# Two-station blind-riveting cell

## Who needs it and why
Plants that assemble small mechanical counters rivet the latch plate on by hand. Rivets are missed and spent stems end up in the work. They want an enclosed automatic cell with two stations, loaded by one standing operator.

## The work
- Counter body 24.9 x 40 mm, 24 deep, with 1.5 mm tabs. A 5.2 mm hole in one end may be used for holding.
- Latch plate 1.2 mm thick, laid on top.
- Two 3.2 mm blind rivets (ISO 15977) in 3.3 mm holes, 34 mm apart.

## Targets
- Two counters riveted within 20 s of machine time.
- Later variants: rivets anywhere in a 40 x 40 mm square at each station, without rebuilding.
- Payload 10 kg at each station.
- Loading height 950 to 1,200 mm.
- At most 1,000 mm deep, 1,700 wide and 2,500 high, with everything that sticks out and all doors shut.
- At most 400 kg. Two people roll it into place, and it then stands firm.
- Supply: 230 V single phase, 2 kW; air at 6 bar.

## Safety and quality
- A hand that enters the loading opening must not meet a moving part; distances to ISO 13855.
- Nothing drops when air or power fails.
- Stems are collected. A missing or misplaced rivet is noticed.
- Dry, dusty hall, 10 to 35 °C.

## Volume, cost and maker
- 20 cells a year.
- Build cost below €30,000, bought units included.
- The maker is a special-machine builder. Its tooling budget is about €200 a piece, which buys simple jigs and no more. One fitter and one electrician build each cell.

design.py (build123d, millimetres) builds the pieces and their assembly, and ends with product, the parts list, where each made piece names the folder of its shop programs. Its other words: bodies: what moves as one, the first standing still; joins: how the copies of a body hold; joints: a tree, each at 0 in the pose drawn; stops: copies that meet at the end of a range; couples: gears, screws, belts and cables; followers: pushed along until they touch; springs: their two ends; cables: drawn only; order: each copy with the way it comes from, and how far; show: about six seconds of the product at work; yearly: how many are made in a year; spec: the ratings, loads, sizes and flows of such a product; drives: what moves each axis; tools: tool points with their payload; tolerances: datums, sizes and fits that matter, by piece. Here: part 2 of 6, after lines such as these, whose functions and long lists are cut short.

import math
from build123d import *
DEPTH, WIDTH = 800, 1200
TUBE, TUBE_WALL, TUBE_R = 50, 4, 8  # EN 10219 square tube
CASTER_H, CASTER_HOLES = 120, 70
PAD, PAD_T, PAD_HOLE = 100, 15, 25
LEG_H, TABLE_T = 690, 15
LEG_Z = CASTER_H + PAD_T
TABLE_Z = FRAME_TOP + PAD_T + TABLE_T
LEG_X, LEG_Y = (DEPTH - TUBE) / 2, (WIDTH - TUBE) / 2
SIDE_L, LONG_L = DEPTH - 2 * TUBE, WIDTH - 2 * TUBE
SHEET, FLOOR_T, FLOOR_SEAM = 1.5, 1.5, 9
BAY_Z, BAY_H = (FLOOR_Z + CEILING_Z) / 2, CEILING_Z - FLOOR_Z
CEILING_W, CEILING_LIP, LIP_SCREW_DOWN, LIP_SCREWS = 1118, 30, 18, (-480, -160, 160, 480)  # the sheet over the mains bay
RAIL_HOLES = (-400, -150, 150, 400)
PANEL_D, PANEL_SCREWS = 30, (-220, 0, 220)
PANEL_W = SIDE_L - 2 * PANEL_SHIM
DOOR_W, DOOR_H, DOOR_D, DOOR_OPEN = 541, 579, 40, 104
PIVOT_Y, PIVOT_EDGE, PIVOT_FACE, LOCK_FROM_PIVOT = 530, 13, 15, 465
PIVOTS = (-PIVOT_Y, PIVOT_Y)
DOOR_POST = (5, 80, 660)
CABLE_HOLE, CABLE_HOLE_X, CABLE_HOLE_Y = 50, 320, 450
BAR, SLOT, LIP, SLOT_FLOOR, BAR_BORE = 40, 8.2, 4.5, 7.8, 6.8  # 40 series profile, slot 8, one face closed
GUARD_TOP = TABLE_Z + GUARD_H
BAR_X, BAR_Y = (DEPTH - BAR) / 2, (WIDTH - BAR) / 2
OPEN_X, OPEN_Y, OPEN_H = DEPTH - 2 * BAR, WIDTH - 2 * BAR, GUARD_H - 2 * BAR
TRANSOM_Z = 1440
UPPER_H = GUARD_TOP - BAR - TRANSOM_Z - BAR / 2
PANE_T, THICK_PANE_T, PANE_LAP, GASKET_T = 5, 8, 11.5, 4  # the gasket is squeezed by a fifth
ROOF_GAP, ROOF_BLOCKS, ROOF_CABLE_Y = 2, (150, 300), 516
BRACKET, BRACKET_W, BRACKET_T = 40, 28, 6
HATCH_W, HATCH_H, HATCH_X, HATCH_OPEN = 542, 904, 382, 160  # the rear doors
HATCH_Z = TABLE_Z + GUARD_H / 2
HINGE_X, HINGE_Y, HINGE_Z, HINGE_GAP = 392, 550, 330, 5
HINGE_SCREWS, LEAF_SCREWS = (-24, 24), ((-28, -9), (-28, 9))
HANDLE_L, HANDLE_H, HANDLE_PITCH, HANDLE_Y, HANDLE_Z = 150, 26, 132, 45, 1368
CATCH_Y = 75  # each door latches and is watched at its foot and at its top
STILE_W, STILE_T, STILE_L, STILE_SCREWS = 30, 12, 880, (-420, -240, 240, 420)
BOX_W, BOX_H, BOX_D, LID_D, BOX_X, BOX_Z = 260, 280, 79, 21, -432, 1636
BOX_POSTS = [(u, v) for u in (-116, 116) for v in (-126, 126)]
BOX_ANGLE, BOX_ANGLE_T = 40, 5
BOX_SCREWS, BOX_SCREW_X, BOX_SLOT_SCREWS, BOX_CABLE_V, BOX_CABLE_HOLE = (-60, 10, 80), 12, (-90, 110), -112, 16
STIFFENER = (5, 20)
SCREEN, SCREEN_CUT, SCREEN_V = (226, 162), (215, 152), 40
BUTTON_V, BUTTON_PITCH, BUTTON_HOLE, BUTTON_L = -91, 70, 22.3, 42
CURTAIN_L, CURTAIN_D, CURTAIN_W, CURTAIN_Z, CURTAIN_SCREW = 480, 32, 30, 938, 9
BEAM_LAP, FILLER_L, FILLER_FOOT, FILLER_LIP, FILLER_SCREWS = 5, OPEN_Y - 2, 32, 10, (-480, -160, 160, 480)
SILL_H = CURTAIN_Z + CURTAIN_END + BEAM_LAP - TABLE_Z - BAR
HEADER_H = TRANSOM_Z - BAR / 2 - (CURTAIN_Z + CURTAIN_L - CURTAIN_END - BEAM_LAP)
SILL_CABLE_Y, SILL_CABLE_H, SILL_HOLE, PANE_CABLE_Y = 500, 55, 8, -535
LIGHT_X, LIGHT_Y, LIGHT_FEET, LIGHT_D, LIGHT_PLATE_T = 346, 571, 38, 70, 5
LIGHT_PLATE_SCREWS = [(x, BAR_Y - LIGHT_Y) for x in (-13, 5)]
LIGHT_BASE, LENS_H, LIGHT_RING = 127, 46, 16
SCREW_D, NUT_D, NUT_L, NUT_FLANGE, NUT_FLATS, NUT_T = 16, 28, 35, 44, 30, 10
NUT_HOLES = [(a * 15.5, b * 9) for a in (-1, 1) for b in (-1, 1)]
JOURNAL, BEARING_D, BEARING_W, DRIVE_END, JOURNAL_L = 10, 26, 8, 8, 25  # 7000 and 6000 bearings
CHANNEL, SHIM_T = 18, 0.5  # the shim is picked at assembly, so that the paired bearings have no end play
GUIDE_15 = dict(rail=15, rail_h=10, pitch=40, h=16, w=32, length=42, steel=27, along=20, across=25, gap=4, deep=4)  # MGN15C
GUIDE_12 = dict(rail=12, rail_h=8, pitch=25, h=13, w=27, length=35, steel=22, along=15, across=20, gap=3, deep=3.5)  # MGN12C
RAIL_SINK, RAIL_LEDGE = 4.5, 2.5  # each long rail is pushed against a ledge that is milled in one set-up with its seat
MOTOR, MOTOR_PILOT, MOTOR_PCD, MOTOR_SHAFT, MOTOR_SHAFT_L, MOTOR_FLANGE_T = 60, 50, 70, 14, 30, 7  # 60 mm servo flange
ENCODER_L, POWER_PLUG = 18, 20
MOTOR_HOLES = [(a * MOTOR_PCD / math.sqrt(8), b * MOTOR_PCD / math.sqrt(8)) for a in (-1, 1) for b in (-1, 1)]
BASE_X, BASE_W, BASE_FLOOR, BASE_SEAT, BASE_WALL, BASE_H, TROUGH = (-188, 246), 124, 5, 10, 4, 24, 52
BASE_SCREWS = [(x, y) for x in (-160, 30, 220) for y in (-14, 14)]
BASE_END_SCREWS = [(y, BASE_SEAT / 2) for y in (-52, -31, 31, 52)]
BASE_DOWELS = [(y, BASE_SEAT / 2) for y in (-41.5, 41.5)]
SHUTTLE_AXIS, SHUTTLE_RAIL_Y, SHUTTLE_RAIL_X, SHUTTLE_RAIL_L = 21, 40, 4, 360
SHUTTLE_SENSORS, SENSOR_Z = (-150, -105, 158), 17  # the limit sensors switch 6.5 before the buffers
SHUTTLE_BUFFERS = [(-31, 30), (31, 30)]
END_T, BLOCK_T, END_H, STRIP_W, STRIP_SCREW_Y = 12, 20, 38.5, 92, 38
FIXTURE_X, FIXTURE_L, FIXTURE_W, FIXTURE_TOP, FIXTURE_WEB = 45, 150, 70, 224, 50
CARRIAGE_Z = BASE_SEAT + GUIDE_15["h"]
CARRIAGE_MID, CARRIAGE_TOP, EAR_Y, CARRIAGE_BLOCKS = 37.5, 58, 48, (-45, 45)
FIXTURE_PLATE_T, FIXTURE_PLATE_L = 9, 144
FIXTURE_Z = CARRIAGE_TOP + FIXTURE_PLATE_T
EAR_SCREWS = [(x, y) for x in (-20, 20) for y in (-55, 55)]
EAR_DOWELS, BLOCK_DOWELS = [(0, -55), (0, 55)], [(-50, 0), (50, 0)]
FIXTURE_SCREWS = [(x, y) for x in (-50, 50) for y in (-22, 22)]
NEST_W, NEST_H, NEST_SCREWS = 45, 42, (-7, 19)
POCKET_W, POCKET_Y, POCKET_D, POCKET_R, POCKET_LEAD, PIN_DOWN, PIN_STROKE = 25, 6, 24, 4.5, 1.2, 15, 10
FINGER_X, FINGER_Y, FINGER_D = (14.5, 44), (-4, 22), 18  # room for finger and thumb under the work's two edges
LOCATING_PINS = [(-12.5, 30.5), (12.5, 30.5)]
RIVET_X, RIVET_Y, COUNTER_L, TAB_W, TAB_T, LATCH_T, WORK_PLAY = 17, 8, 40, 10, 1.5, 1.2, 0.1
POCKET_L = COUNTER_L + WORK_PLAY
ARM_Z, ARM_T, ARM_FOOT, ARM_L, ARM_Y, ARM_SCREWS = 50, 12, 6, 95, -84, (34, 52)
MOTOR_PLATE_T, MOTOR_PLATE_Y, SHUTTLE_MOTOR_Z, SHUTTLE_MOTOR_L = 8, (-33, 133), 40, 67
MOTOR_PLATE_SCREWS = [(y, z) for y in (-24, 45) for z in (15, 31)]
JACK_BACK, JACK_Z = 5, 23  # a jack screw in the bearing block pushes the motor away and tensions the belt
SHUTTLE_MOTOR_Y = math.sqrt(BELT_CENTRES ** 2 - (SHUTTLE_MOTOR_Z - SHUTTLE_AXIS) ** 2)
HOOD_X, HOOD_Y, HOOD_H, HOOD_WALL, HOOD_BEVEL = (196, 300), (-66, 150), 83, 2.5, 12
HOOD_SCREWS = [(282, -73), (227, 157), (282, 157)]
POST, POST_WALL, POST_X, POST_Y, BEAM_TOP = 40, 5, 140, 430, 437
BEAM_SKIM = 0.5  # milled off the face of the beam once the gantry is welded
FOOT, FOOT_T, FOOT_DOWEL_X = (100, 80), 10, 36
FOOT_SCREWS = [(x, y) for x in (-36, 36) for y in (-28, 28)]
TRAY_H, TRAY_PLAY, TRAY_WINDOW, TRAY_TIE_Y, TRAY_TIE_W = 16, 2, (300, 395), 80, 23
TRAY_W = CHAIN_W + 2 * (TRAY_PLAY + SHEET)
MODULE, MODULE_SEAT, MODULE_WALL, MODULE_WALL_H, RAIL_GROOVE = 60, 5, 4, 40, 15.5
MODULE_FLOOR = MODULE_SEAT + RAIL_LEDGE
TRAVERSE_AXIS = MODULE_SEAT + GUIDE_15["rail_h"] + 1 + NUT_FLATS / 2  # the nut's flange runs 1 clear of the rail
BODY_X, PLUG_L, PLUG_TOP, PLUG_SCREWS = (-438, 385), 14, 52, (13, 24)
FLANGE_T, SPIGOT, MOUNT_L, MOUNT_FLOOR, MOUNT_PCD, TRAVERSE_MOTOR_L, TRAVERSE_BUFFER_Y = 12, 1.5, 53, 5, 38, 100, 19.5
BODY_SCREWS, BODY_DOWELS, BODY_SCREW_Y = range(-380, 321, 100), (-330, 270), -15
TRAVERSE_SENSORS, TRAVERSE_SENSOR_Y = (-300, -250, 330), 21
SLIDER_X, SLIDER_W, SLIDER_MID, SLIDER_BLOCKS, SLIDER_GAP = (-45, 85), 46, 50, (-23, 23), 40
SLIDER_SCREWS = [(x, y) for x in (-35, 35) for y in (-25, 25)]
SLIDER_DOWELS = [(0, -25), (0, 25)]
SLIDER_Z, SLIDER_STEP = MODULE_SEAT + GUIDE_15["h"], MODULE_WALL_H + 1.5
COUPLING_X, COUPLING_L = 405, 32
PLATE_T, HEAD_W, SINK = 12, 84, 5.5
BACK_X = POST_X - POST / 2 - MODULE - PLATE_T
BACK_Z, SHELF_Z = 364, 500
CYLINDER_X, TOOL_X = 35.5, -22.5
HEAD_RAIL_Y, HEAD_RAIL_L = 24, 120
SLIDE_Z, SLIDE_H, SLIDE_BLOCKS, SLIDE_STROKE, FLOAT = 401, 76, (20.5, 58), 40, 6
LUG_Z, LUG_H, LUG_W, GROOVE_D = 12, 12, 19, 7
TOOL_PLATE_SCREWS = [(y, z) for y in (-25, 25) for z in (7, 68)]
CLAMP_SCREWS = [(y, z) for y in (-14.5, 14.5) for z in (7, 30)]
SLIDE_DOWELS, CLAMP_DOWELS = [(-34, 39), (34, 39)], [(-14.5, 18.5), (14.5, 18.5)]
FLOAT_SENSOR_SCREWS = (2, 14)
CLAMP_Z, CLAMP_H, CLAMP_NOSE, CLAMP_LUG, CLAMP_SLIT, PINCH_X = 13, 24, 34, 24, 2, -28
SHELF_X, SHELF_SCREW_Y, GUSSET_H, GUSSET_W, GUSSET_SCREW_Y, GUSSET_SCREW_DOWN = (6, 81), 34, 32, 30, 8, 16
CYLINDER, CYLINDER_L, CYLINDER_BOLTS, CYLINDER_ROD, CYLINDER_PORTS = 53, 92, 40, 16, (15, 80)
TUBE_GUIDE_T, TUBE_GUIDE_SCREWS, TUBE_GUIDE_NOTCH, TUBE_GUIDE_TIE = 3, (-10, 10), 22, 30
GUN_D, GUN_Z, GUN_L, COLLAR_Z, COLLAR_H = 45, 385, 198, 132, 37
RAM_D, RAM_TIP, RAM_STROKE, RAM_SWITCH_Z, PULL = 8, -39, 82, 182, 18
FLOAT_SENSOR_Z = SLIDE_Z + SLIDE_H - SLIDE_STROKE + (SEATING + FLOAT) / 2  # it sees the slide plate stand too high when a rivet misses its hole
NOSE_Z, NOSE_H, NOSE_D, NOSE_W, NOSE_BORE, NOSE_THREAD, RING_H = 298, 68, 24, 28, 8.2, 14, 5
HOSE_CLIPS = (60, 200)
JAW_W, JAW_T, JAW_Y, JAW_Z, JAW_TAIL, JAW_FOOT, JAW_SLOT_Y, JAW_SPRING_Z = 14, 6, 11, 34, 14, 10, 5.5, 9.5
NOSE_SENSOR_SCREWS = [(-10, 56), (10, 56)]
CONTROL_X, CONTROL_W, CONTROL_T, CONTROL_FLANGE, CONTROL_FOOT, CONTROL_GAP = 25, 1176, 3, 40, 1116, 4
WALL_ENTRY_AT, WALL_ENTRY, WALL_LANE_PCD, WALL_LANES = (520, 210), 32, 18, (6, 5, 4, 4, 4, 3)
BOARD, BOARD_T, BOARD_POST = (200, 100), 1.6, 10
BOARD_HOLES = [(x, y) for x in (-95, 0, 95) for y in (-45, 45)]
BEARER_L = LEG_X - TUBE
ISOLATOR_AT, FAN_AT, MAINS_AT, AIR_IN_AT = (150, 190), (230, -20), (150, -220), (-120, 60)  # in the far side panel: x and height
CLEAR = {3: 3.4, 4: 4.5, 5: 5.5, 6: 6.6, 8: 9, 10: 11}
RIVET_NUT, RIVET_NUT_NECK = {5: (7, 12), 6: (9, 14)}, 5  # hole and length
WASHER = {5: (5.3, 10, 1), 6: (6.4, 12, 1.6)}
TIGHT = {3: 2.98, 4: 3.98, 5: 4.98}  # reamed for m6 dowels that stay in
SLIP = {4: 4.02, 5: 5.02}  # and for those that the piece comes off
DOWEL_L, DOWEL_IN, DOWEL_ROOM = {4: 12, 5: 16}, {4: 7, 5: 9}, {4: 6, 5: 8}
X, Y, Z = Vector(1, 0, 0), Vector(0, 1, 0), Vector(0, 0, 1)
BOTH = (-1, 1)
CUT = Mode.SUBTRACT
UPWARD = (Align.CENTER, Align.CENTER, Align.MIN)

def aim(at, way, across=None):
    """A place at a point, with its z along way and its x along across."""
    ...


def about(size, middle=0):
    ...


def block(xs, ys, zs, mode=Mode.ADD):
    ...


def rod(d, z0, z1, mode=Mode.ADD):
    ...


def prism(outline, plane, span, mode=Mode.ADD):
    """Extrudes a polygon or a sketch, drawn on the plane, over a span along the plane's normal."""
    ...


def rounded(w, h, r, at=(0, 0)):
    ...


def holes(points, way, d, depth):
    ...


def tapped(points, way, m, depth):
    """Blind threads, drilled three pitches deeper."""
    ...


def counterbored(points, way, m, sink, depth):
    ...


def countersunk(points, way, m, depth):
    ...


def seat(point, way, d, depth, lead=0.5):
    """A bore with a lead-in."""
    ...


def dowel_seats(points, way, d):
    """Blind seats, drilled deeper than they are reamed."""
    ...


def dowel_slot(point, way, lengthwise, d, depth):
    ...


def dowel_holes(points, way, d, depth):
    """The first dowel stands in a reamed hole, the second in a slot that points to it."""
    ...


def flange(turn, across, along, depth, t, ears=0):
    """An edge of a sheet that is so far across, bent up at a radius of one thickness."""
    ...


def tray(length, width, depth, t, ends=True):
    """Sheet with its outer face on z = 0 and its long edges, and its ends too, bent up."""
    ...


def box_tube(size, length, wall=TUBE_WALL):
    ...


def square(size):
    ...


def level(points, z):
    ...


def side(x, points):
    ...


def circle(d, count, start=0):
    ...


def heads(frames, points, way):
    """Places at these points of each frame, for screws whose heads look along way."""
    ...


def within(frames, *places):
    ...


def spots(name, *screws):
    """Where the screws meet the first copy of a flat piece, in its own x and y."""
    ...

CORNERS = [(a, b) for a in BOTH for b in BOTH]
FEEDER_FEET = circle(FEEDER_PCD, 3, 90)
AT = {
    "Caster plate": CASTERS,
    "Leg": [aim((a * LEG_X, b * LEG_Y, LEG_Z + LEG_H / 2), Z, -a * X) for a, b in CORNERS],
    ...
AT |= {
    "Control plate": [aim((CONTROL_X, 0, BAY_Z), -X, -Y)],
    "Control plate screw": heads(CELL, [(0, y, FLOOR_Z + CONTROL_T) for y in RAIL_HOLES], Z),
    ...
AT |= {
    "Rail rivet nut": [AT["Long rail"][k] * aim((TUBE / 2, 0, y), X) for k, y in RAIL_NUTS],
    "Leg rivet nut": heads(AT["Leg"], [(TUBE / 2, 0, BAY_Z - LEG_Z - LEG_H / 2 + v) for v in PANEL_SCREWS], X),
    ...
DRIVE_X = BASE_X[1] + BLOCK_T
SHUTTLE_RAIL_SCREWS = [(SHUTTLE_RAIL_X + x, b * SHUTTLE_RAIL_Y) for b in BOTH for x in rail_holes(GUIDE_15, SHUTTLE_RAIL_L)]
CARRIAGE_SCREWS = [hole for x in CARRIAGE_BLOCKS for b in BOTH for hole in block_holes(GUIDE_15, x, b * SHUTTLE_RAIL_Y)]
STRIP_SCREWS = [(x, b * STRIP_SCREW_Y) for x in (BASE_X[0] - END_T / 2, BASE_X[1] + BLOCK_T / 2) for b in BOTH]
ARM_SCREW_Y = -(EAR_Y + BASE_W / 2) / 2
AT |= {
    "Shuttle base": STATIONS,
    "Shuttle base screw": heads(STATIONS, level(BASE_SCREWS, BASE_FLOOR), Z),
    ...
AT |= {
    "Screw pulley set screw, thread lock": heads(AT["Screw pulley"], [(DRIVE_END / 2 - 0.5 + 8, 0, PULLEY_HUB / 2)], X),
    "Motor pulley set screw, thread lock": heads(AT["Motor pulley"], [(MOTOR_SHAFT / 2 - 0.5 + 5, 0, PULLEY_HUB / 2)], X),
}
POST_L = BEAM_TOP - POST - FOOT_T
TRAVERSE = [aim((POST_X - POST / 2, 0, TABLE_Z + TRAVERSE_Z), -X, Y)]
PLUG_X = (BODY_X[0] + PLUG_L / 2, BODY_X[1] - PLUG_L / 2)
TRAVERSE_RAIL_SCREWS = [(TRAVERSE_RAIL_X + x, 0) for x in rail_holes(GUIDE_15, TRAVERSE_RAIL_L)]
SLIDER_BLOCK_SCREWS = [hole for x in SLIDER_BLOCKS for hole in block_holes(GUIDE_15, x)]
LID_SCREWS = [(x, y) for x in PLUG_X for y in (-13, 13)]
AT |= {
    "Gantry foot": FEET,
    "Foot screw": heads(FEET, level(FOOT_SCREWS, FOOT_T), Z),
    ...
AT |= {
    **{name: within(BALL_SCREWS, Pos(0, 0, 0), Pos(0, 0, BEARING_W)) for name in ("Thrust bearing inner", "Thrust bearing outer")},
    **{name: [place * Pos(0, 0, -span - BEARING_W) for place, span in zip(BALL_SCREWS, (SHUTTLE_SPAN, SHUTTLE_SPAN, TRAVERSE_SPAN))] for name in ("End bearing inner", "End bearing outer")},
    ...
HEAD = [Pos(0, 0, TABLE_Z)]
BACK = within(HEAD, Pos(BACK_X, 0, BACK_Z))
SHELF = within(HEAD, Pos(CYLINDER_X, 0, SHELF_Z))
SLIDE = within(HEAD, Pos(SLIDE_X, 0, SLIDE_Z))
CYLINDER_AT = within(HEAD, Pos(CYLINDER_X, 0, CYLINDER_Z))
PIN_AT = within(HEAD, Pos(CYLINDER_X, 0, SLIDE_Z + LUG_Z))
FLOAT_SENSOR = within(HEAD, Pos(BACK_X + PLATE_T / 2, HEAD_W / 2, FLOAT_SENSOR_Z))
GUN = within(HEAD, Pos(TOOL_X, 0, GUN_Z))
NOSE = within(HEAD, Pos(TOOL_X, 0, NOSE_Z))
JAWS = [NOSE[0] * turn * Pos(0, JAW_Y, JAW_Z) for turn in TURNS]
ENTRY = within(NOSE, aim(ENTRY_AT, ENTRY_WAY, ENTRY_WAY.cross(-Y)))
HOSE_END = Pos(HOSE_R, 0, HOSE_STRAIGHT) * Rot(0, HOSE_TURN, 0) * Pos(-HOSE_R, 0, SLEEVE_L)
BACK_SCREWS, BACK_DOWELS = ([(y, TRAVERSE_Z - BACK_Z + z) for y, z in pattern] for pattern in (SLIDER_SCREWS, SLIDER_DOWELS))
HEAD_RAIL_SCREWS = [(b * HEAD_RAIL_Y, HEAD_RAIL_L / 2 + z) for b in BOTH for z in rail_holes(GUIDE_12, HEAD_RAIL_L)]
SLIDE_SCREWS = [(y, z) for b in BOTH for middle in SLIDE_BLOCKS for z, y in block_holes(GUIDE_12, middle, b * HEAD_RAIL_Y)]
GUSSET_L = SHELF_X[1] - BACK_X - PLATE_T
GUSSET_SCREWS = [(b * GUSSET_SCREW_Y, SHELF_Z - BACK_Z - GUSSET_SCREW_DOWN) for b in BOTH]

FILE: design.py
SHELF_SCREWS = [(BACK_X + PLATE_T / 2 - CYLINDER_X, b * SHELF_SCREW_Y) for b in BOTH] + [(SHELF_X[1] - 8 - CYLINDER_X, 0)]
AT |= {
    "Back plate": BACK,
    "Back plate screw": heads(BACK, side(SINK, BACK_SCREWS), -X),
    "Slider dowel": heads(TRAVERSE, level(SLIDER_DOWELS, MODULE - DOWEL_IN[4]), Z),
    "Float sensor": FLOAT_SENSOR,
    "Float sensor screw": heads(FLOAT_SENSOR, [(0, 4, z) for z in FLOAT_SENSOR_SCREWS], Y),
    "Tube guide": within(BACK, Pos(0, 0, -TUBE_GUIDE_T)),
    "Tube guide screw, thread lock": heads(BACK, [(PLATE_T / 2, y, -TUBE_GUIDE_T) for y in TUBE_GUIDE_SCREWS], -Z),
    "Gusset": within(HEAD, Pos(BACK_X + PLATE_T, 0, SHELF_Z)),
    "Gusset screw": heads(BACK, side(SINK, GUSSET_SCREWS), -X),
    "Cylinder shelf": SHELF,
    "Shelf screw": heads(SHELF, level(SHELF_SCREWS, PLATE_T - SINK), Z),
    "Head rail": within(BACK, *[aim((0, b * HEAD_RAIL_Y, HEAD_RAIL_L / 2), -X, Z) for b in BOTH]),
    "Head rail screw": heads(BACK, side(RAIL_SINK - GUIDE_12["rail_h"], HEAD_RAIL_SCREWS), -X),
    **{name: within(SLIDE, *[aim((GUIDE_12["h"], b * HEAD_RAIL_Y, z), -X, Z) for b in BOTH for z in SLIDE_BLOCKS]) for name in ("Head block", "Head block seals")},
    "Slide plate": SLIDE,
    "Slide plate screw": heads(SLIDE, side(-5, SLIDE_SCREWS), -X),
    **{name: CYLINDER_AT for name in ("Slide cylinder", "Cylinder rod", "Stroke nut", "Stroke lock nut")},
    "Cylinder screw": heads(CYLINDER_AT, level(square(CYLINDER_BOLTS), CYLINDER_L - 12), Z),
    "Reed switch": within(CYLINDER_AT, *[Pos(x, CYLINDER / 2, z) for x, z in ((-8, 30), (8, 62))]),
    "Speed controller": within(CYLINDER_AT, aim((CYLINDER / 2, 0, CYLINDER_PORTS[0]), X, Z), aim((0, CYLINDER / 2, CYLINDER_PORTS[1]), Y, -Z)),
    **{name: PIN_AT for name in ("Float pin", "Float bush")},
    "Float spring": within(PIN_AT, Pos(0, 0, LUG_H)),
    "Float washer": within(PIN_AT, Pos(0, 0, -1)),
    "Float screw, thread lock": heads(PIN_AT, [(0, 0, -1)], -Z),
    "Tool plate": within(SLIDE, Pos(-PLATE_T, 0, 0)),
    "Tool plate screw": heads(SLIDE, side(SINK - 2 * PLATE_T, TOOL_PLATE_SCREWS), -X),
    "Slide dowel": heads(SLIDE, side(DOWEL_IN[4] - PLATE_T, SLIDE_DOWELS), -X),
    "Clamp dowel": heads(SLIDE, side(-2 * PLATE_T - DOWEL_IN[4], CLAMP_DOWELS), X),
    "Gun clamp": within(HEAD, Pos(TOOL_X, 0, SLIDE_Z)),
    "Gun clamp screw": heads(SLIDE, side(-PLATE_T - SINK, CLAMP_SCREWS), X),
    "Pinch screw": heads(HEAD, [(TOOL_X + PINCH_X, -CLAMP_LUG / 2, SLIDE_Z + CLAMP_Z + CLAMP_H / 2)], -Y),
    **{name: GUN for name in ("Gun barrel", "Gun collar", "Gun ram", "Gun puller")},
    "Gun throttle": within(GUN, aim((-26, 0, COLLAR_Z + 11), -X, Y)),
    "Ram switch": within(GUN, Pos(0, 0, RAM_SWITCH_Z), Pos(0, 0, RAM_SWITCH_Z - RAM_STROKE)),
    "Nose lock ring": within(NOSE, Pos(0, 0, NOSE_H)),
    "Nose body": NOSE,
    "Nose jaw": JAWS,
    "Jaw pin": within(JAWS, aim((-NOSE_D / 2, 0, 0), X)),
    "Jaw spring": within(JAWS, aim((0, JAW_SLOT_Y - JAW_Y, JAW_SPRING_Z), Y)),
    "Rivet sensor": NOSE,
    "Rivet sensor screw": heads(NOSE, side(NOSE_D / 2 + 6, NOSE_SENSOR_SCREWS), X),
    **{name: ENTRY for name in ("Entry tube", "Hose nut", "Feed hose")},
    "Hose coupling": within(ENTRY, HOSE_END),
}

# Guard. A profile lies along its z, and its closed face looks to its -y.
RAIL_Z = (TABLE_Z + BAR / 2, GUARD_TOP - BAR / 2)
PANE_OUT = SLOT / 2
HATCHES = [aim((HINGE_X, b * HINGE_Y, HATCH_Z), b * Z, X) for b in BOTH]  # z along the hinge, y to the upright
HINGES = within(HATCHES, Pos(0, 0, -HINGE_Z), Pos(0, 0, HINGE_Z))
HANDLES = [aim((HATCH_X, b * HANDLE_Y, HANDLE_Z), X, Z) for b in BOTH]
STILES = [aim((HATCH_X - THICK_PANE_T - STILE_T, b * HANDLE_Y, HATCH_Z), X, Z) for b in BOTH]
BOX = [aim((BOX_X, -(WIDTH + BOX_W) / 2, BOX_Z), X, Y)]
CURTAINS = [Pos(-DEPTH / 2, b * BAR_Y, CURTAIN_Z) for b in BOTH]
LIGHT = [Pos(LIGHT_X, LIGHT_Y, GUARD_TOP + LIGHT_PLATE_T)]
ROOF_SLOTS = ([aim((a * ROOF_BLOCKS[0], b * OPEN_Y / 2, RAIL_Z[1]), -b * Y, b * X) for a, b in CORNERS]
              + [aim((a * OPEN_X / 2, b * ROOF_BLOCKS[1], RAIL_Z[1]), -a * X, -a * Y) for a, b in CORNERS])
BUTTONS = [BOX[0] * Pos(k * BUTTON_PITCH, BUTTON_V) for k in (0, -1, 1)]
AT |= {
    "Guard upright": [aim((a * BAR_X, b * BAR_Y, HATCH_Z), -a * b * Z, a * X) for b in BOTH for a in BOTH],
    "Guard side rail": [aim((0, b * BAR_Y, z), X, b * Z) for b in BOTH for z in RAIL_Z],
    "Guard end screw": [aim((a * (BAR_X + SLOT_FLOOR), b * BAR_Y, z), a * X) for b in BOTH for a in BOTH for z in RAIL_Z],
    "Guard long rail": [aim((a * BAR_X, 0, z), Y, -a * Z) for a, z in ((-1, RAIL_Z[0]), (1, RAIL_Z[0]), (-1, TRANSOM_Z), (-1, RAIL_Z[1]), (1, RAIL_Z[1]))],
    **{name: [aim((0, b * (BAR_Y + PANE_OUT), HATCH_Z), -b * Y, X) for b in BOTH] for name in ("Side pane", "Side gasket")},
    **{name: [aim((-BAR_X - PANE_OUT, 0, GUARD_TOP - BAR - UPPER_H / 2), X, Y)] for name in ("Front pane", "Front gasket")},
    "Roof block": ROOF_SLOTS,
    "Pane grommet": [aim((-BAR_X - PANE_OUT, PANE_CABLE_Y, BOX_Z + BOX_CABLE_V), -X)],
    "Sill strip": [aim((-DEPTH / 2, 0, TABLE_Z + BAR + SILL_H / 2), X, -Y)],
    "Header strip": [aim((-DEPTH / 2, 0, TRANSOM_Z - (BAR + HEADER_H) / 2), X, Y)],
    "Sill grommet": [aim((-DEPTH / 2, b * SILL_CABLE_Y, TABLE_Z + SILL_CABLE_H), -X) for b in BOTH],
    "Roof pane": [Pos(0, 0, RAIL_Z[1] + BRACKET_W / 2)],
    "Roof washer": heads(ROOF_SLOTS, [(0, BRACKET_W / 2 + PANE_T, 20)], Y),
    "Corner bracket": [aim((a * OPEN_X / 2, b * OPEN_Y / 2, z), -a * X, -b * Y) for b in BOTH for a in BOTH for z in RAIL_Z]
    + [aim((-BAR_X, b * OPEN_Y / 2, TRANSOM_Z - BAR / 2), -Z, -b * Y) for b in BOTH],
    "Table bracket": [aim((x, b * OPEN_Y / 2, TABLE_Z), Z, -b * Y) for b in BOTH for x in (-200, 200)] + [aim((a * OPEN_X / 2, 0, TABLE_Z), Z, -a * X) for a in BOTH],
    "Guard door": [aim((HATCH_X - THICK_PANE_T * (b < 0), b * HINGE_Y, HATCH_Z), -b * X, -b * Y) for b in BOTH],
    **{name: HINGES for name in ("Hinge frame leaf", "Hinge door leaf")},
    "Door leaf washer": heads(HINGES, side(HATCH_X - THICK_PANE_T - HINGE_X, LEAF_SCREWS), -X),
    "Door handle": HANDLES,
    "Door stile": STILES,
    "Door stile washer": heads(STILES, [(z, 0, STILE_T + THICK_PANE_T) for z in STILE_SCREWS], Z),
    "Door handle washer": heads(HANDLES, [(a * HANDLE_PITCH / 2, 0, -THICK_PANE_T - STILE_T) for a in BOTH], -Z),
    **{name: [aim((BAR_X, b * CATCH_Y, HATCH_Z + a * OPEN_H / 2), -a * Z, X) for b, a in CORNERS] for name in ("Door switch", "Door magnet")},
    "Hose clip": [aim((-OPEN_X / 2, y, RAIL_Z[1]), X, Y) for y in HOSE_CLIPS],
    "Box bracket": [Pos(-DEPTH / 2, -WIDTH / 2, BOX_Z)],
    "Operator box": BOX,
    "Box stiffener": within(BOX, Pos(BOX_W / 2 - SHEET, 0, 0)),
    "Box screw": heads(BOX, [(BOX_W / 2 - SHEET - STIFFENER[0], v, BOX_SCREW_X) for v in BOX_SCREWS], -X),
    "Box grommet": heads(BOX, [(BOX_W / 2 + BOX_ANGLE_T, BOX_CABLE_V, BOX_SCREW_X + 4)], X),
    "Box lid": within(BOX, aim((0, 0, BOX_D + LID_D), -Z, X)),
    "Box standoff": heads(BOX, level(BOX_POSTS, SHEET), Z),
    "Box lid screw": heads(BOX, level(BOX_POSTS, 0), -Z) + heads(BOX, level(BOX_POSTS, BOX_D + LID_D), Z),
    **{name: within(BOX, Pos(0, SCREEN_V)) for name in ("Touch screen", "Touch screen glass", "Touch screen clamp")},
    **{name: BUTTONS[:1] for name in ("Emergency stop body", "Emergency stop head")},
    "Push button body": BUTTONS[1:],
    "Mounting nut": BUTTONS,
    "Start button": BUTTONS[1:2],
    "Reset button": BUTTONS[2:],
    **{name: CURTAINS for name in ("Curtain housing", "Curtain frame")},
    "Curtain window": [place * Pos(0, -b * (CURTAIN_W + 1) / 2, 0) for b, place in zip(BOTH, CURTAINS)],
    **{name: LIGHT for name in ("Stack light base", "Stack light cap")},
    **{name: within(LIGHT, Pos(0, 0, LIGHT_BASE + k * (LENS_H + LIGHT_RING))) for k, name in enumerate(("Yellow lamp", "Green lamp", "Red lamp"))},
    "Stack light ring": within(LIGHT, *[Pos(0, 0, LIGHT_BASE + LENS_H + k * (LENS_H + LIGHT_RING)) for k in range(2)]),
}
# Screws that go into a slot nut: each place lies on the profile's face, with its x along the slot.
BRACKET_SLOTS = (within(AT["Corner bracket"], aim((BAR / 2, 0, 0), Z, X), aim((0, 0, BAR / 2), X, Z)) + within(AT["Table bracket"], aim((0, 0, BAR / 2), X, Y)) + ROOF_SLOTS)
FITTING_SLOTS = (within(HINGES, *[aim((BAR_X - HINGE_X, OPEN_Y / 2 - HINGE_Y, z), -Y, Z) for z in HINGE_SCREWS])
                 + within(AT["Door switch"], *[aim((-BAR / 2, b * 18, -BAR / 2), -X, Y) for b in BOTH])
                 + within(CURTAINS, aim((0, 0, CURTAIN_SCREW), -X, Z), aim((0, 0, CURTAIN_L - CURTAIN_SCREW), -X, Z)) + AT["Hose clip"])
ANGLE_SLOTS = within(AT["Box bracket"], *[aim((0, BAR / 2, v), -X, Z) for v in BOX_SLOT_SCREWS])
LIGHT_SLOTS = within(LIGHT, *[aim((x, y, -LIGHT_PLATE_T), Z, X) for x, y in LIGHT_PLATE_SCREWS])
FILLER_SLOTS = [aim((-BAR_X, y, z), up, Y) for z, up in ((TABLE_Z + BAR, Z), (TRANSOM_Z - BAR / 2, -Z)) for y in FILLER_SCREWS]
AT |= {
    **{f"{name} screw": within(AT[f"{name} washer"], Pos(0, 0, WASHER[m][2])) for name, m in (("Roof", 5), ("Door leaf", 5), ("Door stile", 5), ("Door handle", 6))},
    "Slot nut": BRACKET_SLOTS + ANGLE_SLOTS + FITTING_SLOTS + LIGHT_SLOTS + FILLER_SLOTS,
    "Strip screw": within(FILLER_SLOTS, Pos(0, 0, SHEET)),
    "Bracket screw": within(BRACKET_SLOTS, Pos(0, 0, BRACKET_T)) + within(ANGLE_SLOTS, Pos(0, 0, BOX_ANGLE_T)),
    "Table bracket screw": heads(AT["Table bracket"], [(BAR / 2, 0, BRACKET_T)], Z),
    "Fitting screw": within(FITTING_SLOTS, Pos(0, 0, 3)),
    "Light plate": LIGHT,
    "Light plate screw": heads(LIGHT, level(LIGHT_PLATE_SCREWS, 0), Z),
    "Light screw": heads(LIGHT, level(square(LIGHT_FEET), 4), Z),
}


# ---------------------------------------------------------------- cabinet

def make_leg():
    with BuildPart() as leg:
        box_tube(TUBE, LEG_H)
        holes([(TUBE / 2, 0, BAY_Z - LEG_Z - LEG_H / 2 + v) for v in PANEL_SCREWS], -X, RIVET_NUT[5][0], TUBE_WALL)  # for the side panel
    return leg.part


def make_side_rail():
    with BuildPart() as rail:
        box_tube(TUBE, SIDE_L)
        holes([(0, -TUBE / 2, 0)], Y, 5.5, TUBE_WALL)  # vent
    return rail.part


def make_long_rail():
    with BuildPart() as rail:
        box_tube(TUBE, LONG_L)
        holes([(TUBE / 2, 0, z) for z in (*PIVOTS, *RAIL_HOLES)], -X, RIVET_NUT[6][0], TUBE_WALL)  # for pivots, floor and control plate
    return rail.part


def make_door_post():
    with BuildPart() as post:
        Box(*DOOR_POST)
    return post.part


def make_feeder_bearer():
    with BuildPart() as bearer:  # two of them carry the bowl feeder
        box_tube(TUBE, BEARER_L)
        holes([(TUBE / 2, 0, x) for x, _ in FEEDER_FEET], -X, 7.5, TUBE_WALL)
        holes([(-TUBE / 2, 0, x) for x, _ in FEEDER_FEET], X, 13, TUBE_WALL)  # for screw and key
    return bearer.part


def make_top_pad():
    with BuildPart() as pad:
        Box(PAD, PAD, PAD_T, align=UPWARD)
        fillet(pad.edges().filter_by(Axis.Z).group_by(Axis.X)[-1].sort_by(Axis.Y)[-1], TUBE_R)
        holes([(-PAD_HOLE, -PAD_HOLE, 0)], Z, 10, PAD_T)  # M10
    return pad.part


def make_caster_plate():
    with BuildPart() as plate:
        prism(rounded(PAD, PAD, 1), Plane.XY, (0, PAD_T))
        holes(level(square(CASTER_HOLES), 0), Z, 8, PAD_T)  # M8
    return plate.part


def floor_sheet(a):
    """The part of the floor that lies to this side of the seam."""
    block((FLOOR_SEAM + a * 0.5, a * (DEPTH / 2 - TUBE_R)), about(WIDTH - 2 * TUBE_R), (0, FLOOR_T))
    for b in BOTH:
        prism(rounded(2 * TUBE + 10, 2 * TUBE + 10, TUBE_R, (a * DEPTH / 2, b * WIDTH / 2)), Plane.XY, (0, FLOOR_T), CUT)
    prism(rounded(2 * (TUBE + DOOR_POST[0] + 7), DOOR_POST[1] + 14, 10, (a * DEPTH / 2, 0)), Plane.XY, (0, FLOOR_T), CUT)
    holes([(a * LEG_X, y, 0) for y in RAIL_HOLES], Z, 7.5, FLOOR_T)
    holes([(a * LEG_X, b * PIVOT_Y, 0) for b in BOTH], Z, 10, FLOOR_T)


def make_front_floor():
    with BuildPart() as floor:
        floor_sheet(-1)
        holes([(0, y, 0) for y in RAIL_HOLES], Z, 8, FLOOR_T)  # the control plate's screws hold it on the middle rail
        holes(level(spots("Front floor", "Feeder screw, thread lock"), 0), Z, CLEAR[6], FLOOR_T)
    return floor.part


def make_rear_floor():
    with BuildPart() as floor:
        floor_sheet(1)
    return floor.part


def make_ceiling():
    rear = CONTROL_X - DEPTH / 2
    with BuildPart() as ceiling:  # keeps rivets, stems and fingers out of the mains bay
        block(about(CEILING_W), (rear + TUBE_R, -2 * SHEET), (0, SHEET))
        flange(0, 0, CEILING_W, CEILING_LIP, SHEET)
        for b in BOTH:
            prism(rounded(2 * TUBE + 4, 2 * TUBE + 4, 4, (b * WIDTH / 2, rear)), Plane.XY, (0, SHEET), CUT)
        prism(rounded(DOOR_POST[1] + 3, 2 * (TUBE + DOOR_POST[0] + 1), 1, (0, rear)), Plane.XY, (0, SHEET), CUT)
        holes(level(spots("Ceiling", "Ceiling screw"), 0), Z, 7.5, SHEET)
        holes([(y, CONTROL_X - LEG_X, 0) for y in PIVOTS], Z, 10, SHEET)
        holes(level(spots("Ceiling", "Near cable entry", "Far cable entry"), 0), Z, CABLE_HOLE, SHEET)
        with BuildSketch(Plane.XZ):
            with Locations(*[(y, LIP_SCREW_DOWN) for y in LIP_SCREWS]):
                SlotCenterToCenter(6, CLEAR[4], rotation=90)
        extrude(amount=SHEET, mode=CUT)
    return ceiling.part


def side_panel():
    tray(PANEL_W, BAY_H - 2, PANEL_D, SHEET)
    for a in BOTH:
        holes([(a * PANEL_W / 2, v, TUBE / 2 - TUBE_R) for v in PANEL_SCREWS], -a * X, 7, SHEET)


def make_near_side_panel():
    with BuildPart() as panel:
        side_panel()
    return panel.part


def make_far_side_panel():
    with BuildPart() as panel:
        side_panel()
        holes(level(spots("Far side panel", "Fan screw"), 0), Z, CLEAR[4], SHEET)
        for at, d in ((ISOLATOR_AT, BUTTON_HOLE), (MAINS_AT, 20.3), (AIR_IN_AT, 16.3)):
            holes([(*at, 0)], Z, d, SHEET)
        with BuildSketch():
            for v in range(-45, 46, 9):
                with Locations((FAN_AT[0], FAN_AT[1] + v)):
                    SlotOverall(round(2 * math.sqrt(55 ** 2 - v ** 2)) - 4, 5)
        extrude(amount=SHEET, mode=CUT)
    return panel.part


def make_cabinet_door():
    with BuildPart() as door:
        with Locations((DOOR_W / 2 - PIVOT_EDGE, 0, -PIVOT_FACE)):
            tray(DOOR_W, DOOR_H, DOOR_D, SHEET)
        for b in BOTH:
            holes([(0, b * DOOR_H / 2, 0)], -b * Y, 8.3, SHEET)
        holes([(LOCK_FROM_PIVOT, 0, -PIVOT_FACE)], Z, 19.3, SHEET)
        with BuildSketch(Plane.XY.offset(-PIVOT_FACE)):  # vents
            with Locations(*[(DOOR_W / 2 - PIVOT_EDGE, b * 220) for b in BOTH]):
                with GridLocations(100, 14, 3, 3):
                    SlotOverall(80, 5)
        extrude(amount=SHEET, mode=CUT)
    return door.part


def make_table():
    with BuildPart() as table:
        block(about(DEPTH), about(WIDTH), (-TABLE_T, 0))
        countersunk(level(spots("Table", "Table screw"), 0), -Z, 10, TABLE_T)
        holes(level(spots("Table", "Table grommet"), 0), -Z, CABLE_HOLE, TABLE_T)
        holes(level(spots("Table", "Foot dowel"), 0), -Z, TIGHT[5], TABLE_T)
        for m, screw in ((8, "Foot screw"), (6, "Table bracket screw"), (5, "Shuttle base screw"), (5, "Earth screw"), (4, "Motor cover screw")):
            holes(level(spots("Table", screw), 0), -Z, m, TABLE_T)
    return table.part


def make_control_plate():
    with BuildPart() as plate:
        block(about(CONTROL_W), (2 * CONTROL_T - BAY_H / 2, BAY_H / 2 - CONTROL_GAP), (0, CONTROL_T))
        flange(180, BAY_H, CONTROL_FOOT, CONTROL_FLANGE, CONTROL_T)
        holes([(y, -BAY_H / 2, CONTROL_X) for y in RAIL_HOLES], Y, 8, CONTROL_T)
        holes(level(spots("Control plate", "Wall cable entry"), 0), Z, WALL_ENTRY, CONTROL_T)
        holes(level(spots("Control plate", "Duct screw", "Drive screw", "Air set screw", "Ceiling lip screw"), 0), Z, 4, CONTROL_T)  # M4
        holes(level(spots("Control plate", "Board standoff"), 0), Z, 3, CONTROL_T)  # M3
    return plate.part


def make_wiring_board():
    with BuildPart() as board:
        block(about(BOARD[0]), about(BOARD[1]), (0, BOARD_T))
        holes(level(BOARD_HOLES, 0), Z, 3.2, BOARD_T)
    return board.part


# ---------------------------------------------------------------- shuttles

def make_shuttle_base():
    with BuildPart() as base:
        block(BASE_X, about(BASE_W), (0, BASE_H))
        for width, floor in ((BASE_W - 2 * BASE_WALL, BASE_SEAT + RAIL_LEDGE), (2 * SHUTTLE_RAIL_Y + GUIDE_15["rail"], BASE_SEAT), (TROUGH, BASE_FLOOR)):
            block(BASE_X, about(width), (floor, BASE_H), CUT)
        countersunk(level(BASE_SCREWS, BASE_FLOOR), -Z, 5, BASE_FLOOR)
        holes(level(SHUTTLE_RAIL_SCREWS, 0), Z, 3, BASE_SEAT)  # M3
        holes([(x, BASE_W / 2, SENSOR_Z) for x in SHUTTLE_SENSORS], -Y, 8, BASE_WALL)  # M8 x 1
        for x, way in zip(BASE_X, (X, -X)):
            tapped(side(x, BASE_END_SCREWS), way, 4, 12)
            dowel_seats(side(x, BASE_DOWELS), way, 4)
    return base.part


def nut_seat(x, z):
    """The bore and the four threads for a ball nut, in a face that looks along x."""
    seat((x, 0, z), -X, NUT_D, NUT_L + 1)
    tapped([(x, y, z + v) for y, v in NUT_HOLES], -X, 4, 12)


def make_carriage():
    with BuildPart() as carriage:
        block(about(FIXTURE_L), about(BASE_W), (CARRIAGE_Z, CARRIAGE_TOP))
        block(about(FIXTURE_L), about(2 * EAR_Y), (CARRIAGE_MID, CARRIAGE_TOP), CUT)  # the cover runs between the ears
        block((FIXTURE_L / 2 - NUT_L - 2, FIXTURE_L / 2), about(SLIDER_W), (BASE_FLOOR + 1, CARRIAGE_Z))
        block(about(FIXTURE_L), about(CHANNEL), (0, SHUTTLE_AXIS + CHANNEL / 2), CUT)
        nut_seat(FIXTURE_L / 2, SHUTTLE_AXIS)
        counterbored(level(CARRIAGE_SCREWS, CARRIAGE_TOP), -Z, 3, CARRIAGE_TOP - CARRIAGE_Z - 5, CARRIAGE_TOP - CARRIAGE_Z)
        tapped(level(EAR_SCREWS, CARRIAGE_TOP), -Z, 5, 13)
        holes(level(EAR_DOWELS, CARRIAGE_TOP), -Z, TIGHT[5], DOWEL_IN[5])
        holes(level(EAR_DOWELS, CARRIAGE_TOP), -Z, 4.8, CARRIAGE_TOP - CARRIAGE_Z)
        tapped([(FIXTURE_L / 2, ARM_SCREW_Y, z) for z in ARM_SCREWS], -X, 4, 12)
    return carriage.part

def make_shuttle_end_plate():
    with BuildPart() as plate:
        block((-END_T, 0), about(BASE_W), (0, END_H))
        seat((0, 0, SHUTTLE_AXIS), -X, BEARING_D, BEARING_W + 1)
        holes([(0, 0, SHUTTLE_AXIS)], -X, 12, END_T)
        holes(side(0, BASE_END_SCREWS), -X, CLEAR[4], END_T)
        dowel_holes(side(0, BASE_DOWELS), -X, 4, END_T)
        holes(side(0, SHUTTLE_BUFFERS), -X, 4, END_T)  # M4
        tapped([(-END_T / 2, b * STRIP_SCREW_Y, END_H) for b in BOTH], -Z, 3, 8)
    return plate.part


def make_bearing_block():
    with BuildPart() as housing:
        block((0, BLOCK_T), about(BASE_W), (0, END_H))
        seat((BLOCK_T, 0, SHUTTLE_AXIS), -X, BEARING_D, 2 * BEARING_W + SHIM_T)
        holes([(0, 0, SHUTTLE_AXIS)], X, 22, BLOCK_T)
        counterbored(side(BLOCK_T, BASE_END_SCREWS), -X, 4, 5, BLOCK_T)
        tapped(side(BLOCK_T, MOTOR_PLATE_SCREWS), -X, 4, 10)
        holes(side(0, BASE_DOWELS[:1]), X, SLIP[4], BLOCK_T)
        dowel_slot((0, *BASE_DOWELS[1]), X, Y, 4, DOWEL_ROOM[4])
        tapped(side(0, SHUTTLE_BUFFERS), X, 4, 10)
        tapped([(BLOCK_T - JACK_BACK, BASE_W / 2, JACK_Z)], -Y, 4, 12)
        tapped([(BLOCK_T / 2, b * STRIP_SCREW_Y, END_H) for b in BOTH], -Z, 3, 8)
    return housing.part


def make_motor_plate():
    with BuildPart() as plate:
        with BuildSketch(Plane.YZ):
            with Locations((sum(MOTOR_PLATE_Y) / 2, 38)):
                RectangleRounded(MOTOR_PLATE_Y[1] - MOTOR_PLATE_Y[0], 72, 4)
            with Locations((SHUTTLE_MOTOR_Y, SHUTTLE_MOTOR_Z)):  # the motor slides 2 each way, to tension the belt
                SlotCenterToCenter(4, MOTOR_PILOT + 0.2, mode=CUT)
                with Locations(*MOTOR_HOLES):
                    SlotCenterToCenter(4, CLEAR[4], mode=CUT)
        extrude(amount=MOTOR_PLATE_T)
        holes([(0, 0, SHUTTLE_AXIS)], X, 22, MOTOR_PLATE_T)  # its rim clamps the bearings' outer rings
        holes(side(0, MOTOR_PLATE_SCREWS), X, CLEAR[4], MOTOR_PLATE_T)
    return plate.part


def make_shuttle_cover():
    with BuildPart() as cover:
        prism(rounded(DRIVE_X - BASE_X[0] + END_T - 1, STRIP_W, 2, ((DRIVE_X + BASE_X[0] - END_T) / 2, 0)), Plane.XY, (0, SHEET))
        holes(level(STRIP_SCREWS, 0), Z, 4, SHEET)
    return cover.part


def make_motor_cover():
    length, wall = HOOD_X[1] - HOOD_X[0], HOOD_WALL
    with BuildPart() as cover:
        with BuildSketch(Plane.XZ.offset(-HOOD_Y[1])) as outline:
            Polygon((0, 0), (length, 0), (length, HOOD_H), (HOOD_BEVEL, HOOD_H), (0, HOOD_H - HOOD_BEVEL), align=None)
            fillet(outline.vertices().group_by(Axis.X)[-1].sort_by(Axis.Y)[-1], 4)
        extrude(amount=HOOD_Y[1] - HOOD_Y[0])
        offset(amount=-wall, openings=cover.faces().sort_by(Axis.Z)[0])
        block((0, wall), about(BASE_W + 2), (0, END_H + SHEET + 1), CUT)
        for b, outer, inner in zip(BOTH, HOOD_Y, MOTOR_PLATE_Y):  # ribs beside the motor plate shut the belt in
            block(about(wall, DRIVE_X + MOTOR_PLATE_T / 2 - HOOD_X[0]), (outer, inner + 2 * b), (0, HOOD_H))
        for back in (POWER_PLUG, SHUTTLE_MOTOR_L - ENCODER_L / 2):  # cable ways
            block(about(10, DRIVE_X - back - HOOD_X[0]), (HOOD_Y[1] - wall, HOOD_Y[1]), (0, SHUTTLE_MOTOR_Z), CUT)
        for x, y in HOOD_SCREWS:
            block(about(14, x - HOOD_X[0]), about(14, y), (0, 4))
            holes([(x - HOOD_X[0], y, 0)], Z, 5, 4)
    return cover.part


def make_cable_arm():
    inside = (ARM_FOOT, ARM_Y + ARM_T)
    with BuildPart() as arm:
        with BuildSketch(Plane.XY.offset(ARM_Z)) as outline:
            Polygon((0, ARM_Y), (ARM_L, ARM_Y), (ARM_L, ARM_Y + ARM_T), inside, (ARM_FOOT, -EAR_Y), (0, -EAR_Y), align=None)
            fillet(outline.vertices().sort_by_distance(inside)[0], 5.5)
        extrude(amount=ARM_T)
        block((0, ARM_FOOT), (ARM_Y, -EAR_Y), (CARRIAGE_Z + 1, ARM_Z))
        countersunk([(ARM_FOOT, ARM_SCREW_Y, z) for z in ARM_SCREWS], -X, 4, ARM_FOOT)
        holes([(x, ARM_Y + ARM_T / 2, ARM_Z) for x in (45, 85)], Z, 4.5, ARM_T)  # for cable ties
    return arm.part


def make_fixture_plate():
    with BuildPart() as plate:
        prism(rounded(FIXTURE_PLATE_L, BASE_W, 3), Plane.XY, (0, FIXTURE_PLATE_T))
        counterbored(level(EAR_SCREWS, FIXTURE_PLATE_T), -Z, 5, 5, FIXTURE_PLATE_T)
        counterbored(level(FIXTURE_SCREWS, 0), Z, 5, 5, FIXTURE_PLATE_T)
        for pair in (EAR_DOWELS, BLOCK_DOWELS):
            dowel_holes(level(pair, 0), Z, 5, FIXTURE_PLATE_T)
    return plate.part


def finger_reliefs(top):
    for a in BOTH:
        prism(rounded(FINGER_X[1] - FINGER_X[0], FINGER_Y[1] - FINGER_Y[0], 6, (a * sum(FINGER_X) / 2, sum(FINGER_Y) / 2)), Plane.XY, (top - FINGER_D, top), CUT)


def make_fixture_block():
    height = FIXTURE_TOP - FIXTURE_Z
    with BuildPart() as fixture:
        Box(FIXTURE_L, FIXTURE_W, height, align=UPWARD)
        block(about(NEST_W), about(FIXTURE_W), (height - NEST_H, height), CUT)
        for a in BOTH:  # pockets that lighten it
            prism(rounded(FIXTURE_W - 20, 76, 11, (0, 60)), Plane.YZ, sorted((a * FIXTURE_WEB / 2, a * FIXTURE_L / 2)), CUT)
        tapped(level(FIXTURE_SCREWS, 0), Z, 5, 14)
        tapped([(0, y, height - NEST_H) for y in NEST_SCREWS], -Z, 5, 11)
        dowel_seats(level(BLOCK_DOWELS, 0), Z, 5)
        dowel_seats([(0, POCKET_Y, height - NEST_H)], -Z, 5)
        finger_reliefs(height)
    return fixture.part


def make_nest():
    with BuildPart() as nest:
        block(about(NEST_W - 0.04), about(FIXTURE_W), (-NEST_H, 0))
        prism(rounded(POCKET_W, POCKET_L, POCKET_R, (0, POCKET_Y)), Plane.XY, (-POCKET_D, 0), CUT)
        chamfer(nest.faces().sort_by(Axis.Z)[-1].inner_wires()[0].edges(), POCKET_LEAD)
        block(about(NEST_W), about(TAB_W + 1, RIVET_Y), (-TAB_T, 0), CUT)  # the pocket alone locates the counter, so its tabs drop in freely
        finger_reliefs(0)  # the rivets' blind ends form in them too
        counterbored([(0, y, -POCKET_D) for y in NEST_SCREWS], -Z, 5, 7, NEST_H - POCKET_D)
        dowel_slot((0, POCKET_Y, -NEST_H), Z, X, 5, DOWEL_ROOM[5])
        holes(level(LOCATING_PINS, 0), -Z, TIGHT[3], 6)
        holes(level(LOCATING_PINS, 0), -Z, 2.8, 8)
        holes([(0, -FIXTURE_W / 2, -PIN_DOWN)], Y, 15, 15)  # M15 x 1.5
        holes([(0, -FIXTURE_W / 2, -PIN_DOWN)], Y, 13.5, FIXTURE_W / 2)
        holes([(0, FIXTURE_W / 2, -PIN_DOWN)], -Y, 8, FIXTURE_W / 2)  # M8 x 1
    return nest.part


# ---------------------------------------------------------------- gantry and traverse

def make_gantry_foot():
    with BuildPart() as foot:
        prism(rounded(*FOOT, 4), Plane.XY, (0, FOOT_T))
        holes(level(FOOT_SCREWS, 0), Z, 10, FOOT_T)
        holes([(0, 0, 0)], Z, 10, FOOT_T)  # vents the post
        holes([(FOOT_DOWEL_X, 0, 0)], Z, SLIP[5], FOOT_T)
    return foot.part


def make_gantry_post():
    with BuildPart() as post:
        box_tube(POST, POST_L, POST_WALL)
    return post.part


def make_gantry_beam():
    length, row = 2 * POST_Y + POST, (POST - MODULE) / 2 - BODY_SCREW_Y
    with BuildPart() as beam:
        box_tube(POST, length, POST_WALL)
        block((POST / 2 - BEAM_SKIM, POST / 2), about(POST), about(length), CUT)
        holes([(POST / 2, row, z) for z in BODY_SCREWS], -X, 5, POST_WALL)  # M5
        holes([(POST / 2, row, z) for z in BODY_DOWELS], -X, TIGHT[4], POST_WALL)
    return beam.part


def make_tube_tray():
    with BuildPart() as channel:
        tray(2 * POST_Y - POST, TRAY_W, TRAY_H, SHEET, ends=False)
        prism(rounded(TRAY_WINDOW[1] - TRAY_WINDOW[0], 27, 2, (sum(TRAY_WINDOW) / 2, 0)), Plane.XY, (0, SHEET), CUT)
        holes(level(spots("Tube tray", "Chain screw")[:2], 0), Z, CLEAR[3], SHEET)
        holes([(TRAY_TIE_Y, y, 0) for y in about(TRAY_TIE_W)], Z, 4.5, SHEET)  # for a cable tie
    return channel.part


def make_traverse_body():
    with BuildPart() as body:
        block(BODY_X, about(MODULE), (0, MODULE_WALL_H))
        block(BODY_X, about(MODULE - 2 * MODULE_WALL), (MODULE_FLOOR, MODULE_WALL_H), CUT)
        block(BODY_X, (GUIDE_15["rail"] / 2 - RAIL_GROOVE, GUIDE_15["rail"] / 2), (MODULE_SEAT, MODULE_FLOOR), CUT)  # the rail lies on the groove's lower side
        dowel_holes([(x, BODY_SCREW_Y, 0) for x in BODY_DOWELS], Z, 4, MODULE_FLOOR)
        countersunk([(x, BODY_SCREW_Y, MODULE_FLOOR) for x in BODY_SCREWS], -Z, 5, MODULE_FLOOR)
        holes(level(TRAVERSE_RAIL_SCREWS, 0), Z, 3, MODULE_SEAT)  # M3
        holes([(x, TRAVERSE_SENSOR_Y, 0) for x in TRAVERSE_SENSORS], Z, 8, MODULE_FLOOR)  # M8 x 1
        for b in BOTH:
            countersunk([(x, b * MODULE / 2, z) for x in PLUG_X for z in PLUG_SCREWS], -b * Y, 4, MODULE_WALL)
    return body.part


def plug(a):
    """A flange that closes the traverse body, and a plug that enters it along a times x."""
    half = MODULE / 2 - MODULE_WALL - 0.05
    block((0, -a * FLANGE_T), about(MODULE), (0, MODULE))
    with BuildSketch(mode=Mode.PRIVATE) as outline:
        with Locations((0, (MODULE_FLOOR + PLUG_TOP) / 2)):
            RectangleRounded(2 * half, PLUG_TOP - MODULE_FLOOR, 1)
    prism(outline.sketch, Plane.YZ, sorted((0, a * PLUG_L)))
    for b in BOTH:
        tapped([(a * PLUG_L / 2, b * half, z) for z in PLUG_SCREWS], -b * Y, 4, 9)
    tapped([(a * PLUG_L / 2, y, PLUG_TOP) for _, y in LID_SCREWS[:2]], -Z, 3, 8)
    tapped([(a * PLUG_L, b * TRAVERSE_BUFFER_Y, TRAVERSE_AXIS) for b in BOTH], -a * X, 3, 6)


def make_traverse_end_block():
    with BuildPart() as end:
        plug(1)
        seat((PLUG_L, 0, TRAVERSE_AXIS), -X, BEARING_D, BEARING_W + 1)
        holes([(PLUG_L, 0, TRAVERSE_AXIS)], -X, 12, PLUG_L + FLANGE_T)
    return end.part


def make_bearing_housing():
    with BuildPart() as housing:
        plug(-1)
        seat((FLANGE_T, 0, TRAVERSE_AXIS), -X, BEARING_D, 2 * BEARING_W + SHIM_T + SPIGOT)
        holes([(FLANGE_T, 0, TRAVERSE_AXIS)], -X, 22, PLUG_L + FLANGE_T)
        tapped([(FLANGE_T, y, TRAVERSE_AXIS + z) for y, z in circle(MOUNT_PCD, 4, 45)], -X, 4, 8.5)
    return housing.part


def make_motor_mount():
    with BuildPart() as mount:
        prism(rounded(MODULE, MODULE, 3), Plane.XY, (0, MOUNT_L))
        rod(BEARING_D - 0.04, -SPIGOT, 0)  # centres it, and clamps the bearings' outer rings
        seat((0, 0, MOUNT_L), -Z, MOTOR_PILOT, MOUNT_L - MOUNT_FLOOR)
        rod(22, -SPIGOT, MOUNT_FLOOR, CUT)
        holes(level(circle(MOUNT_PCD, 4, 45), 0), Z, CLEAR[4], MOUNT_FLOOR)
        tapped(level(MOTOR_HOLES, MOUNT_L), -Z, 4, 11)
        start = COUPLING_X - BODY_X[1] - FLANGE_T
        holes([(MODULE / 2, 0, start + z) for z in (6, COUPLING_L - 6)], -X, 11, 8)  # for the key to the coupling
    return mount.part


def make_slider():
    with BuildPart() as slider:
        block(SLIDER_X, about(SLIDER_W), (SLIDER_Z, MODULE))
        block(SLIDER_X, about(MODULE), (SLIDER_STEP, MODULE))
        block(SLIDER_X, about(SLIDER_GAP), (SLIDER_MID, MODULE), CUT)  # the cover runs between the ears
        block((SLIDER_X[1] - NUT_L - 2, SLIDER_X[1]), about(SLIDER_W), (12, SLIDER_Z))
        block(SLIDER_X, about(CHANNEL), (0, TRAVERSE_AXIS + CHANNEL / 2), CUT)
        nut_seat(SLIDER_X[1], TRAVERSE_AXIS)
        counterbored(level(SLIDER_BLOCK_SCREWS, SLIDER_MID), -Z, 3, SLIDER_MID - SLIDER_Z - 22, SLIDER_MID - SLIDER_Z)
        tapped(level(SLIDER_SCREWS, MODULE), -Z, 5, 11)
        dowel_seats(level(SLIDER_DOWELS, MODULE), -Z, 4)
    return slider.part


def make_traverse_cover():
    with BuildPart() as cover:
        prism(rounded(BODY_X[1] - BODY_X[0] - 1, SLIDER_GAP - 2, 2, (sum(BODY_X) / 2, 0)), Plane.XY, (0, SHEET))
        holes(level(LID_SCREWS, 0), Z, 4, SHEET)
    return cover.part


# ---------------------------------------------------------------- head

def make_back_plate():
    height = SHELF_Z - BACK_Z
    with BuildPart() as plate:
        block((0, PLATE_T), about(HEAD_W), (0, height))
        counterbored(side(0, BACK_SCREWS + GUSSET_SCREWS), X, 5, SINK, PLATE_T)
        tapped(side(0, HEAD_RAIL_SCREWS), X, 3, 8)
        tapped([(PLATE_T / 2, b * SHELF_SCREW_Y, height) for b in BOTH], -Z, 5, 11)
        tapped([(PLATE_T / 2, y, 0) for y in TUBE_GUIDE_SCREWS], Z, 4, 10)
        tapped([(PLATE_T / 2, HEAD_W / 2, FLOAT_SENSOR_Z - BACK_Z + z) for z in FLOAT_SENSOR_SCREWS], -Y, 3, 7)
        dowel_holes(side(0, BACK_DOWELS), X, 4, PLATE_T)
    return plate.part


def make_tube_guide():
    with BuildPart() as guide:  # carries the tubes from the energy chain to the head
        with BuildSketch() as outline:
            Polygon((0, -18), (20, -18), (63, 25), (110, 25), (110, 118), (TUBE_GUIDE_NOTCH, 118), (TUBE_GUIDE_NOTCH, 72), (0, 50), align=None)  # the lines rise through the notch
            fillet(outline.vertices(), 3)
        extrude(amount=TUBE_GUIDE_T)
        holes([(PLATE_T / 2, y, 0) for y in TUBE_GUIDE_SCREWS], Z, CLEAR[4], TUBE_GUIDE_T)
        holes(level(spots("Tube guide", "Chain screw")[2:], 0), Z, CLEAR[3], TUBE_GUIDE_T)
        holes([(TUBE_GUIDE_TIE, y, 0) for y in (77, 111)], Z, 4.5, TUBE_GUIDE_T)  # for a cable tie
    return guide.part


def make_gusset():
    with BuildPart() as gusset:
        prism([(0, 0), (0, -GUSSET_H), (GUSSET_L - 12, -GUSSET_H), (GUSSET_L, 12 - GUSSET_H), (GUSSET_L, 0)], Plane.XZ, about(GUSSET_W))
        tapped([(0, y, -GUSSET_SCREW_DOWN) for y, _ in GUSSET_SCREWS], X, 5, 11)
        tapped([(SHELF_SCREWS[2][0] + CYLINDER_X - BACK_X - PLATE_T, 0, 0)], -Z, 5, 11)
    return gusset.part
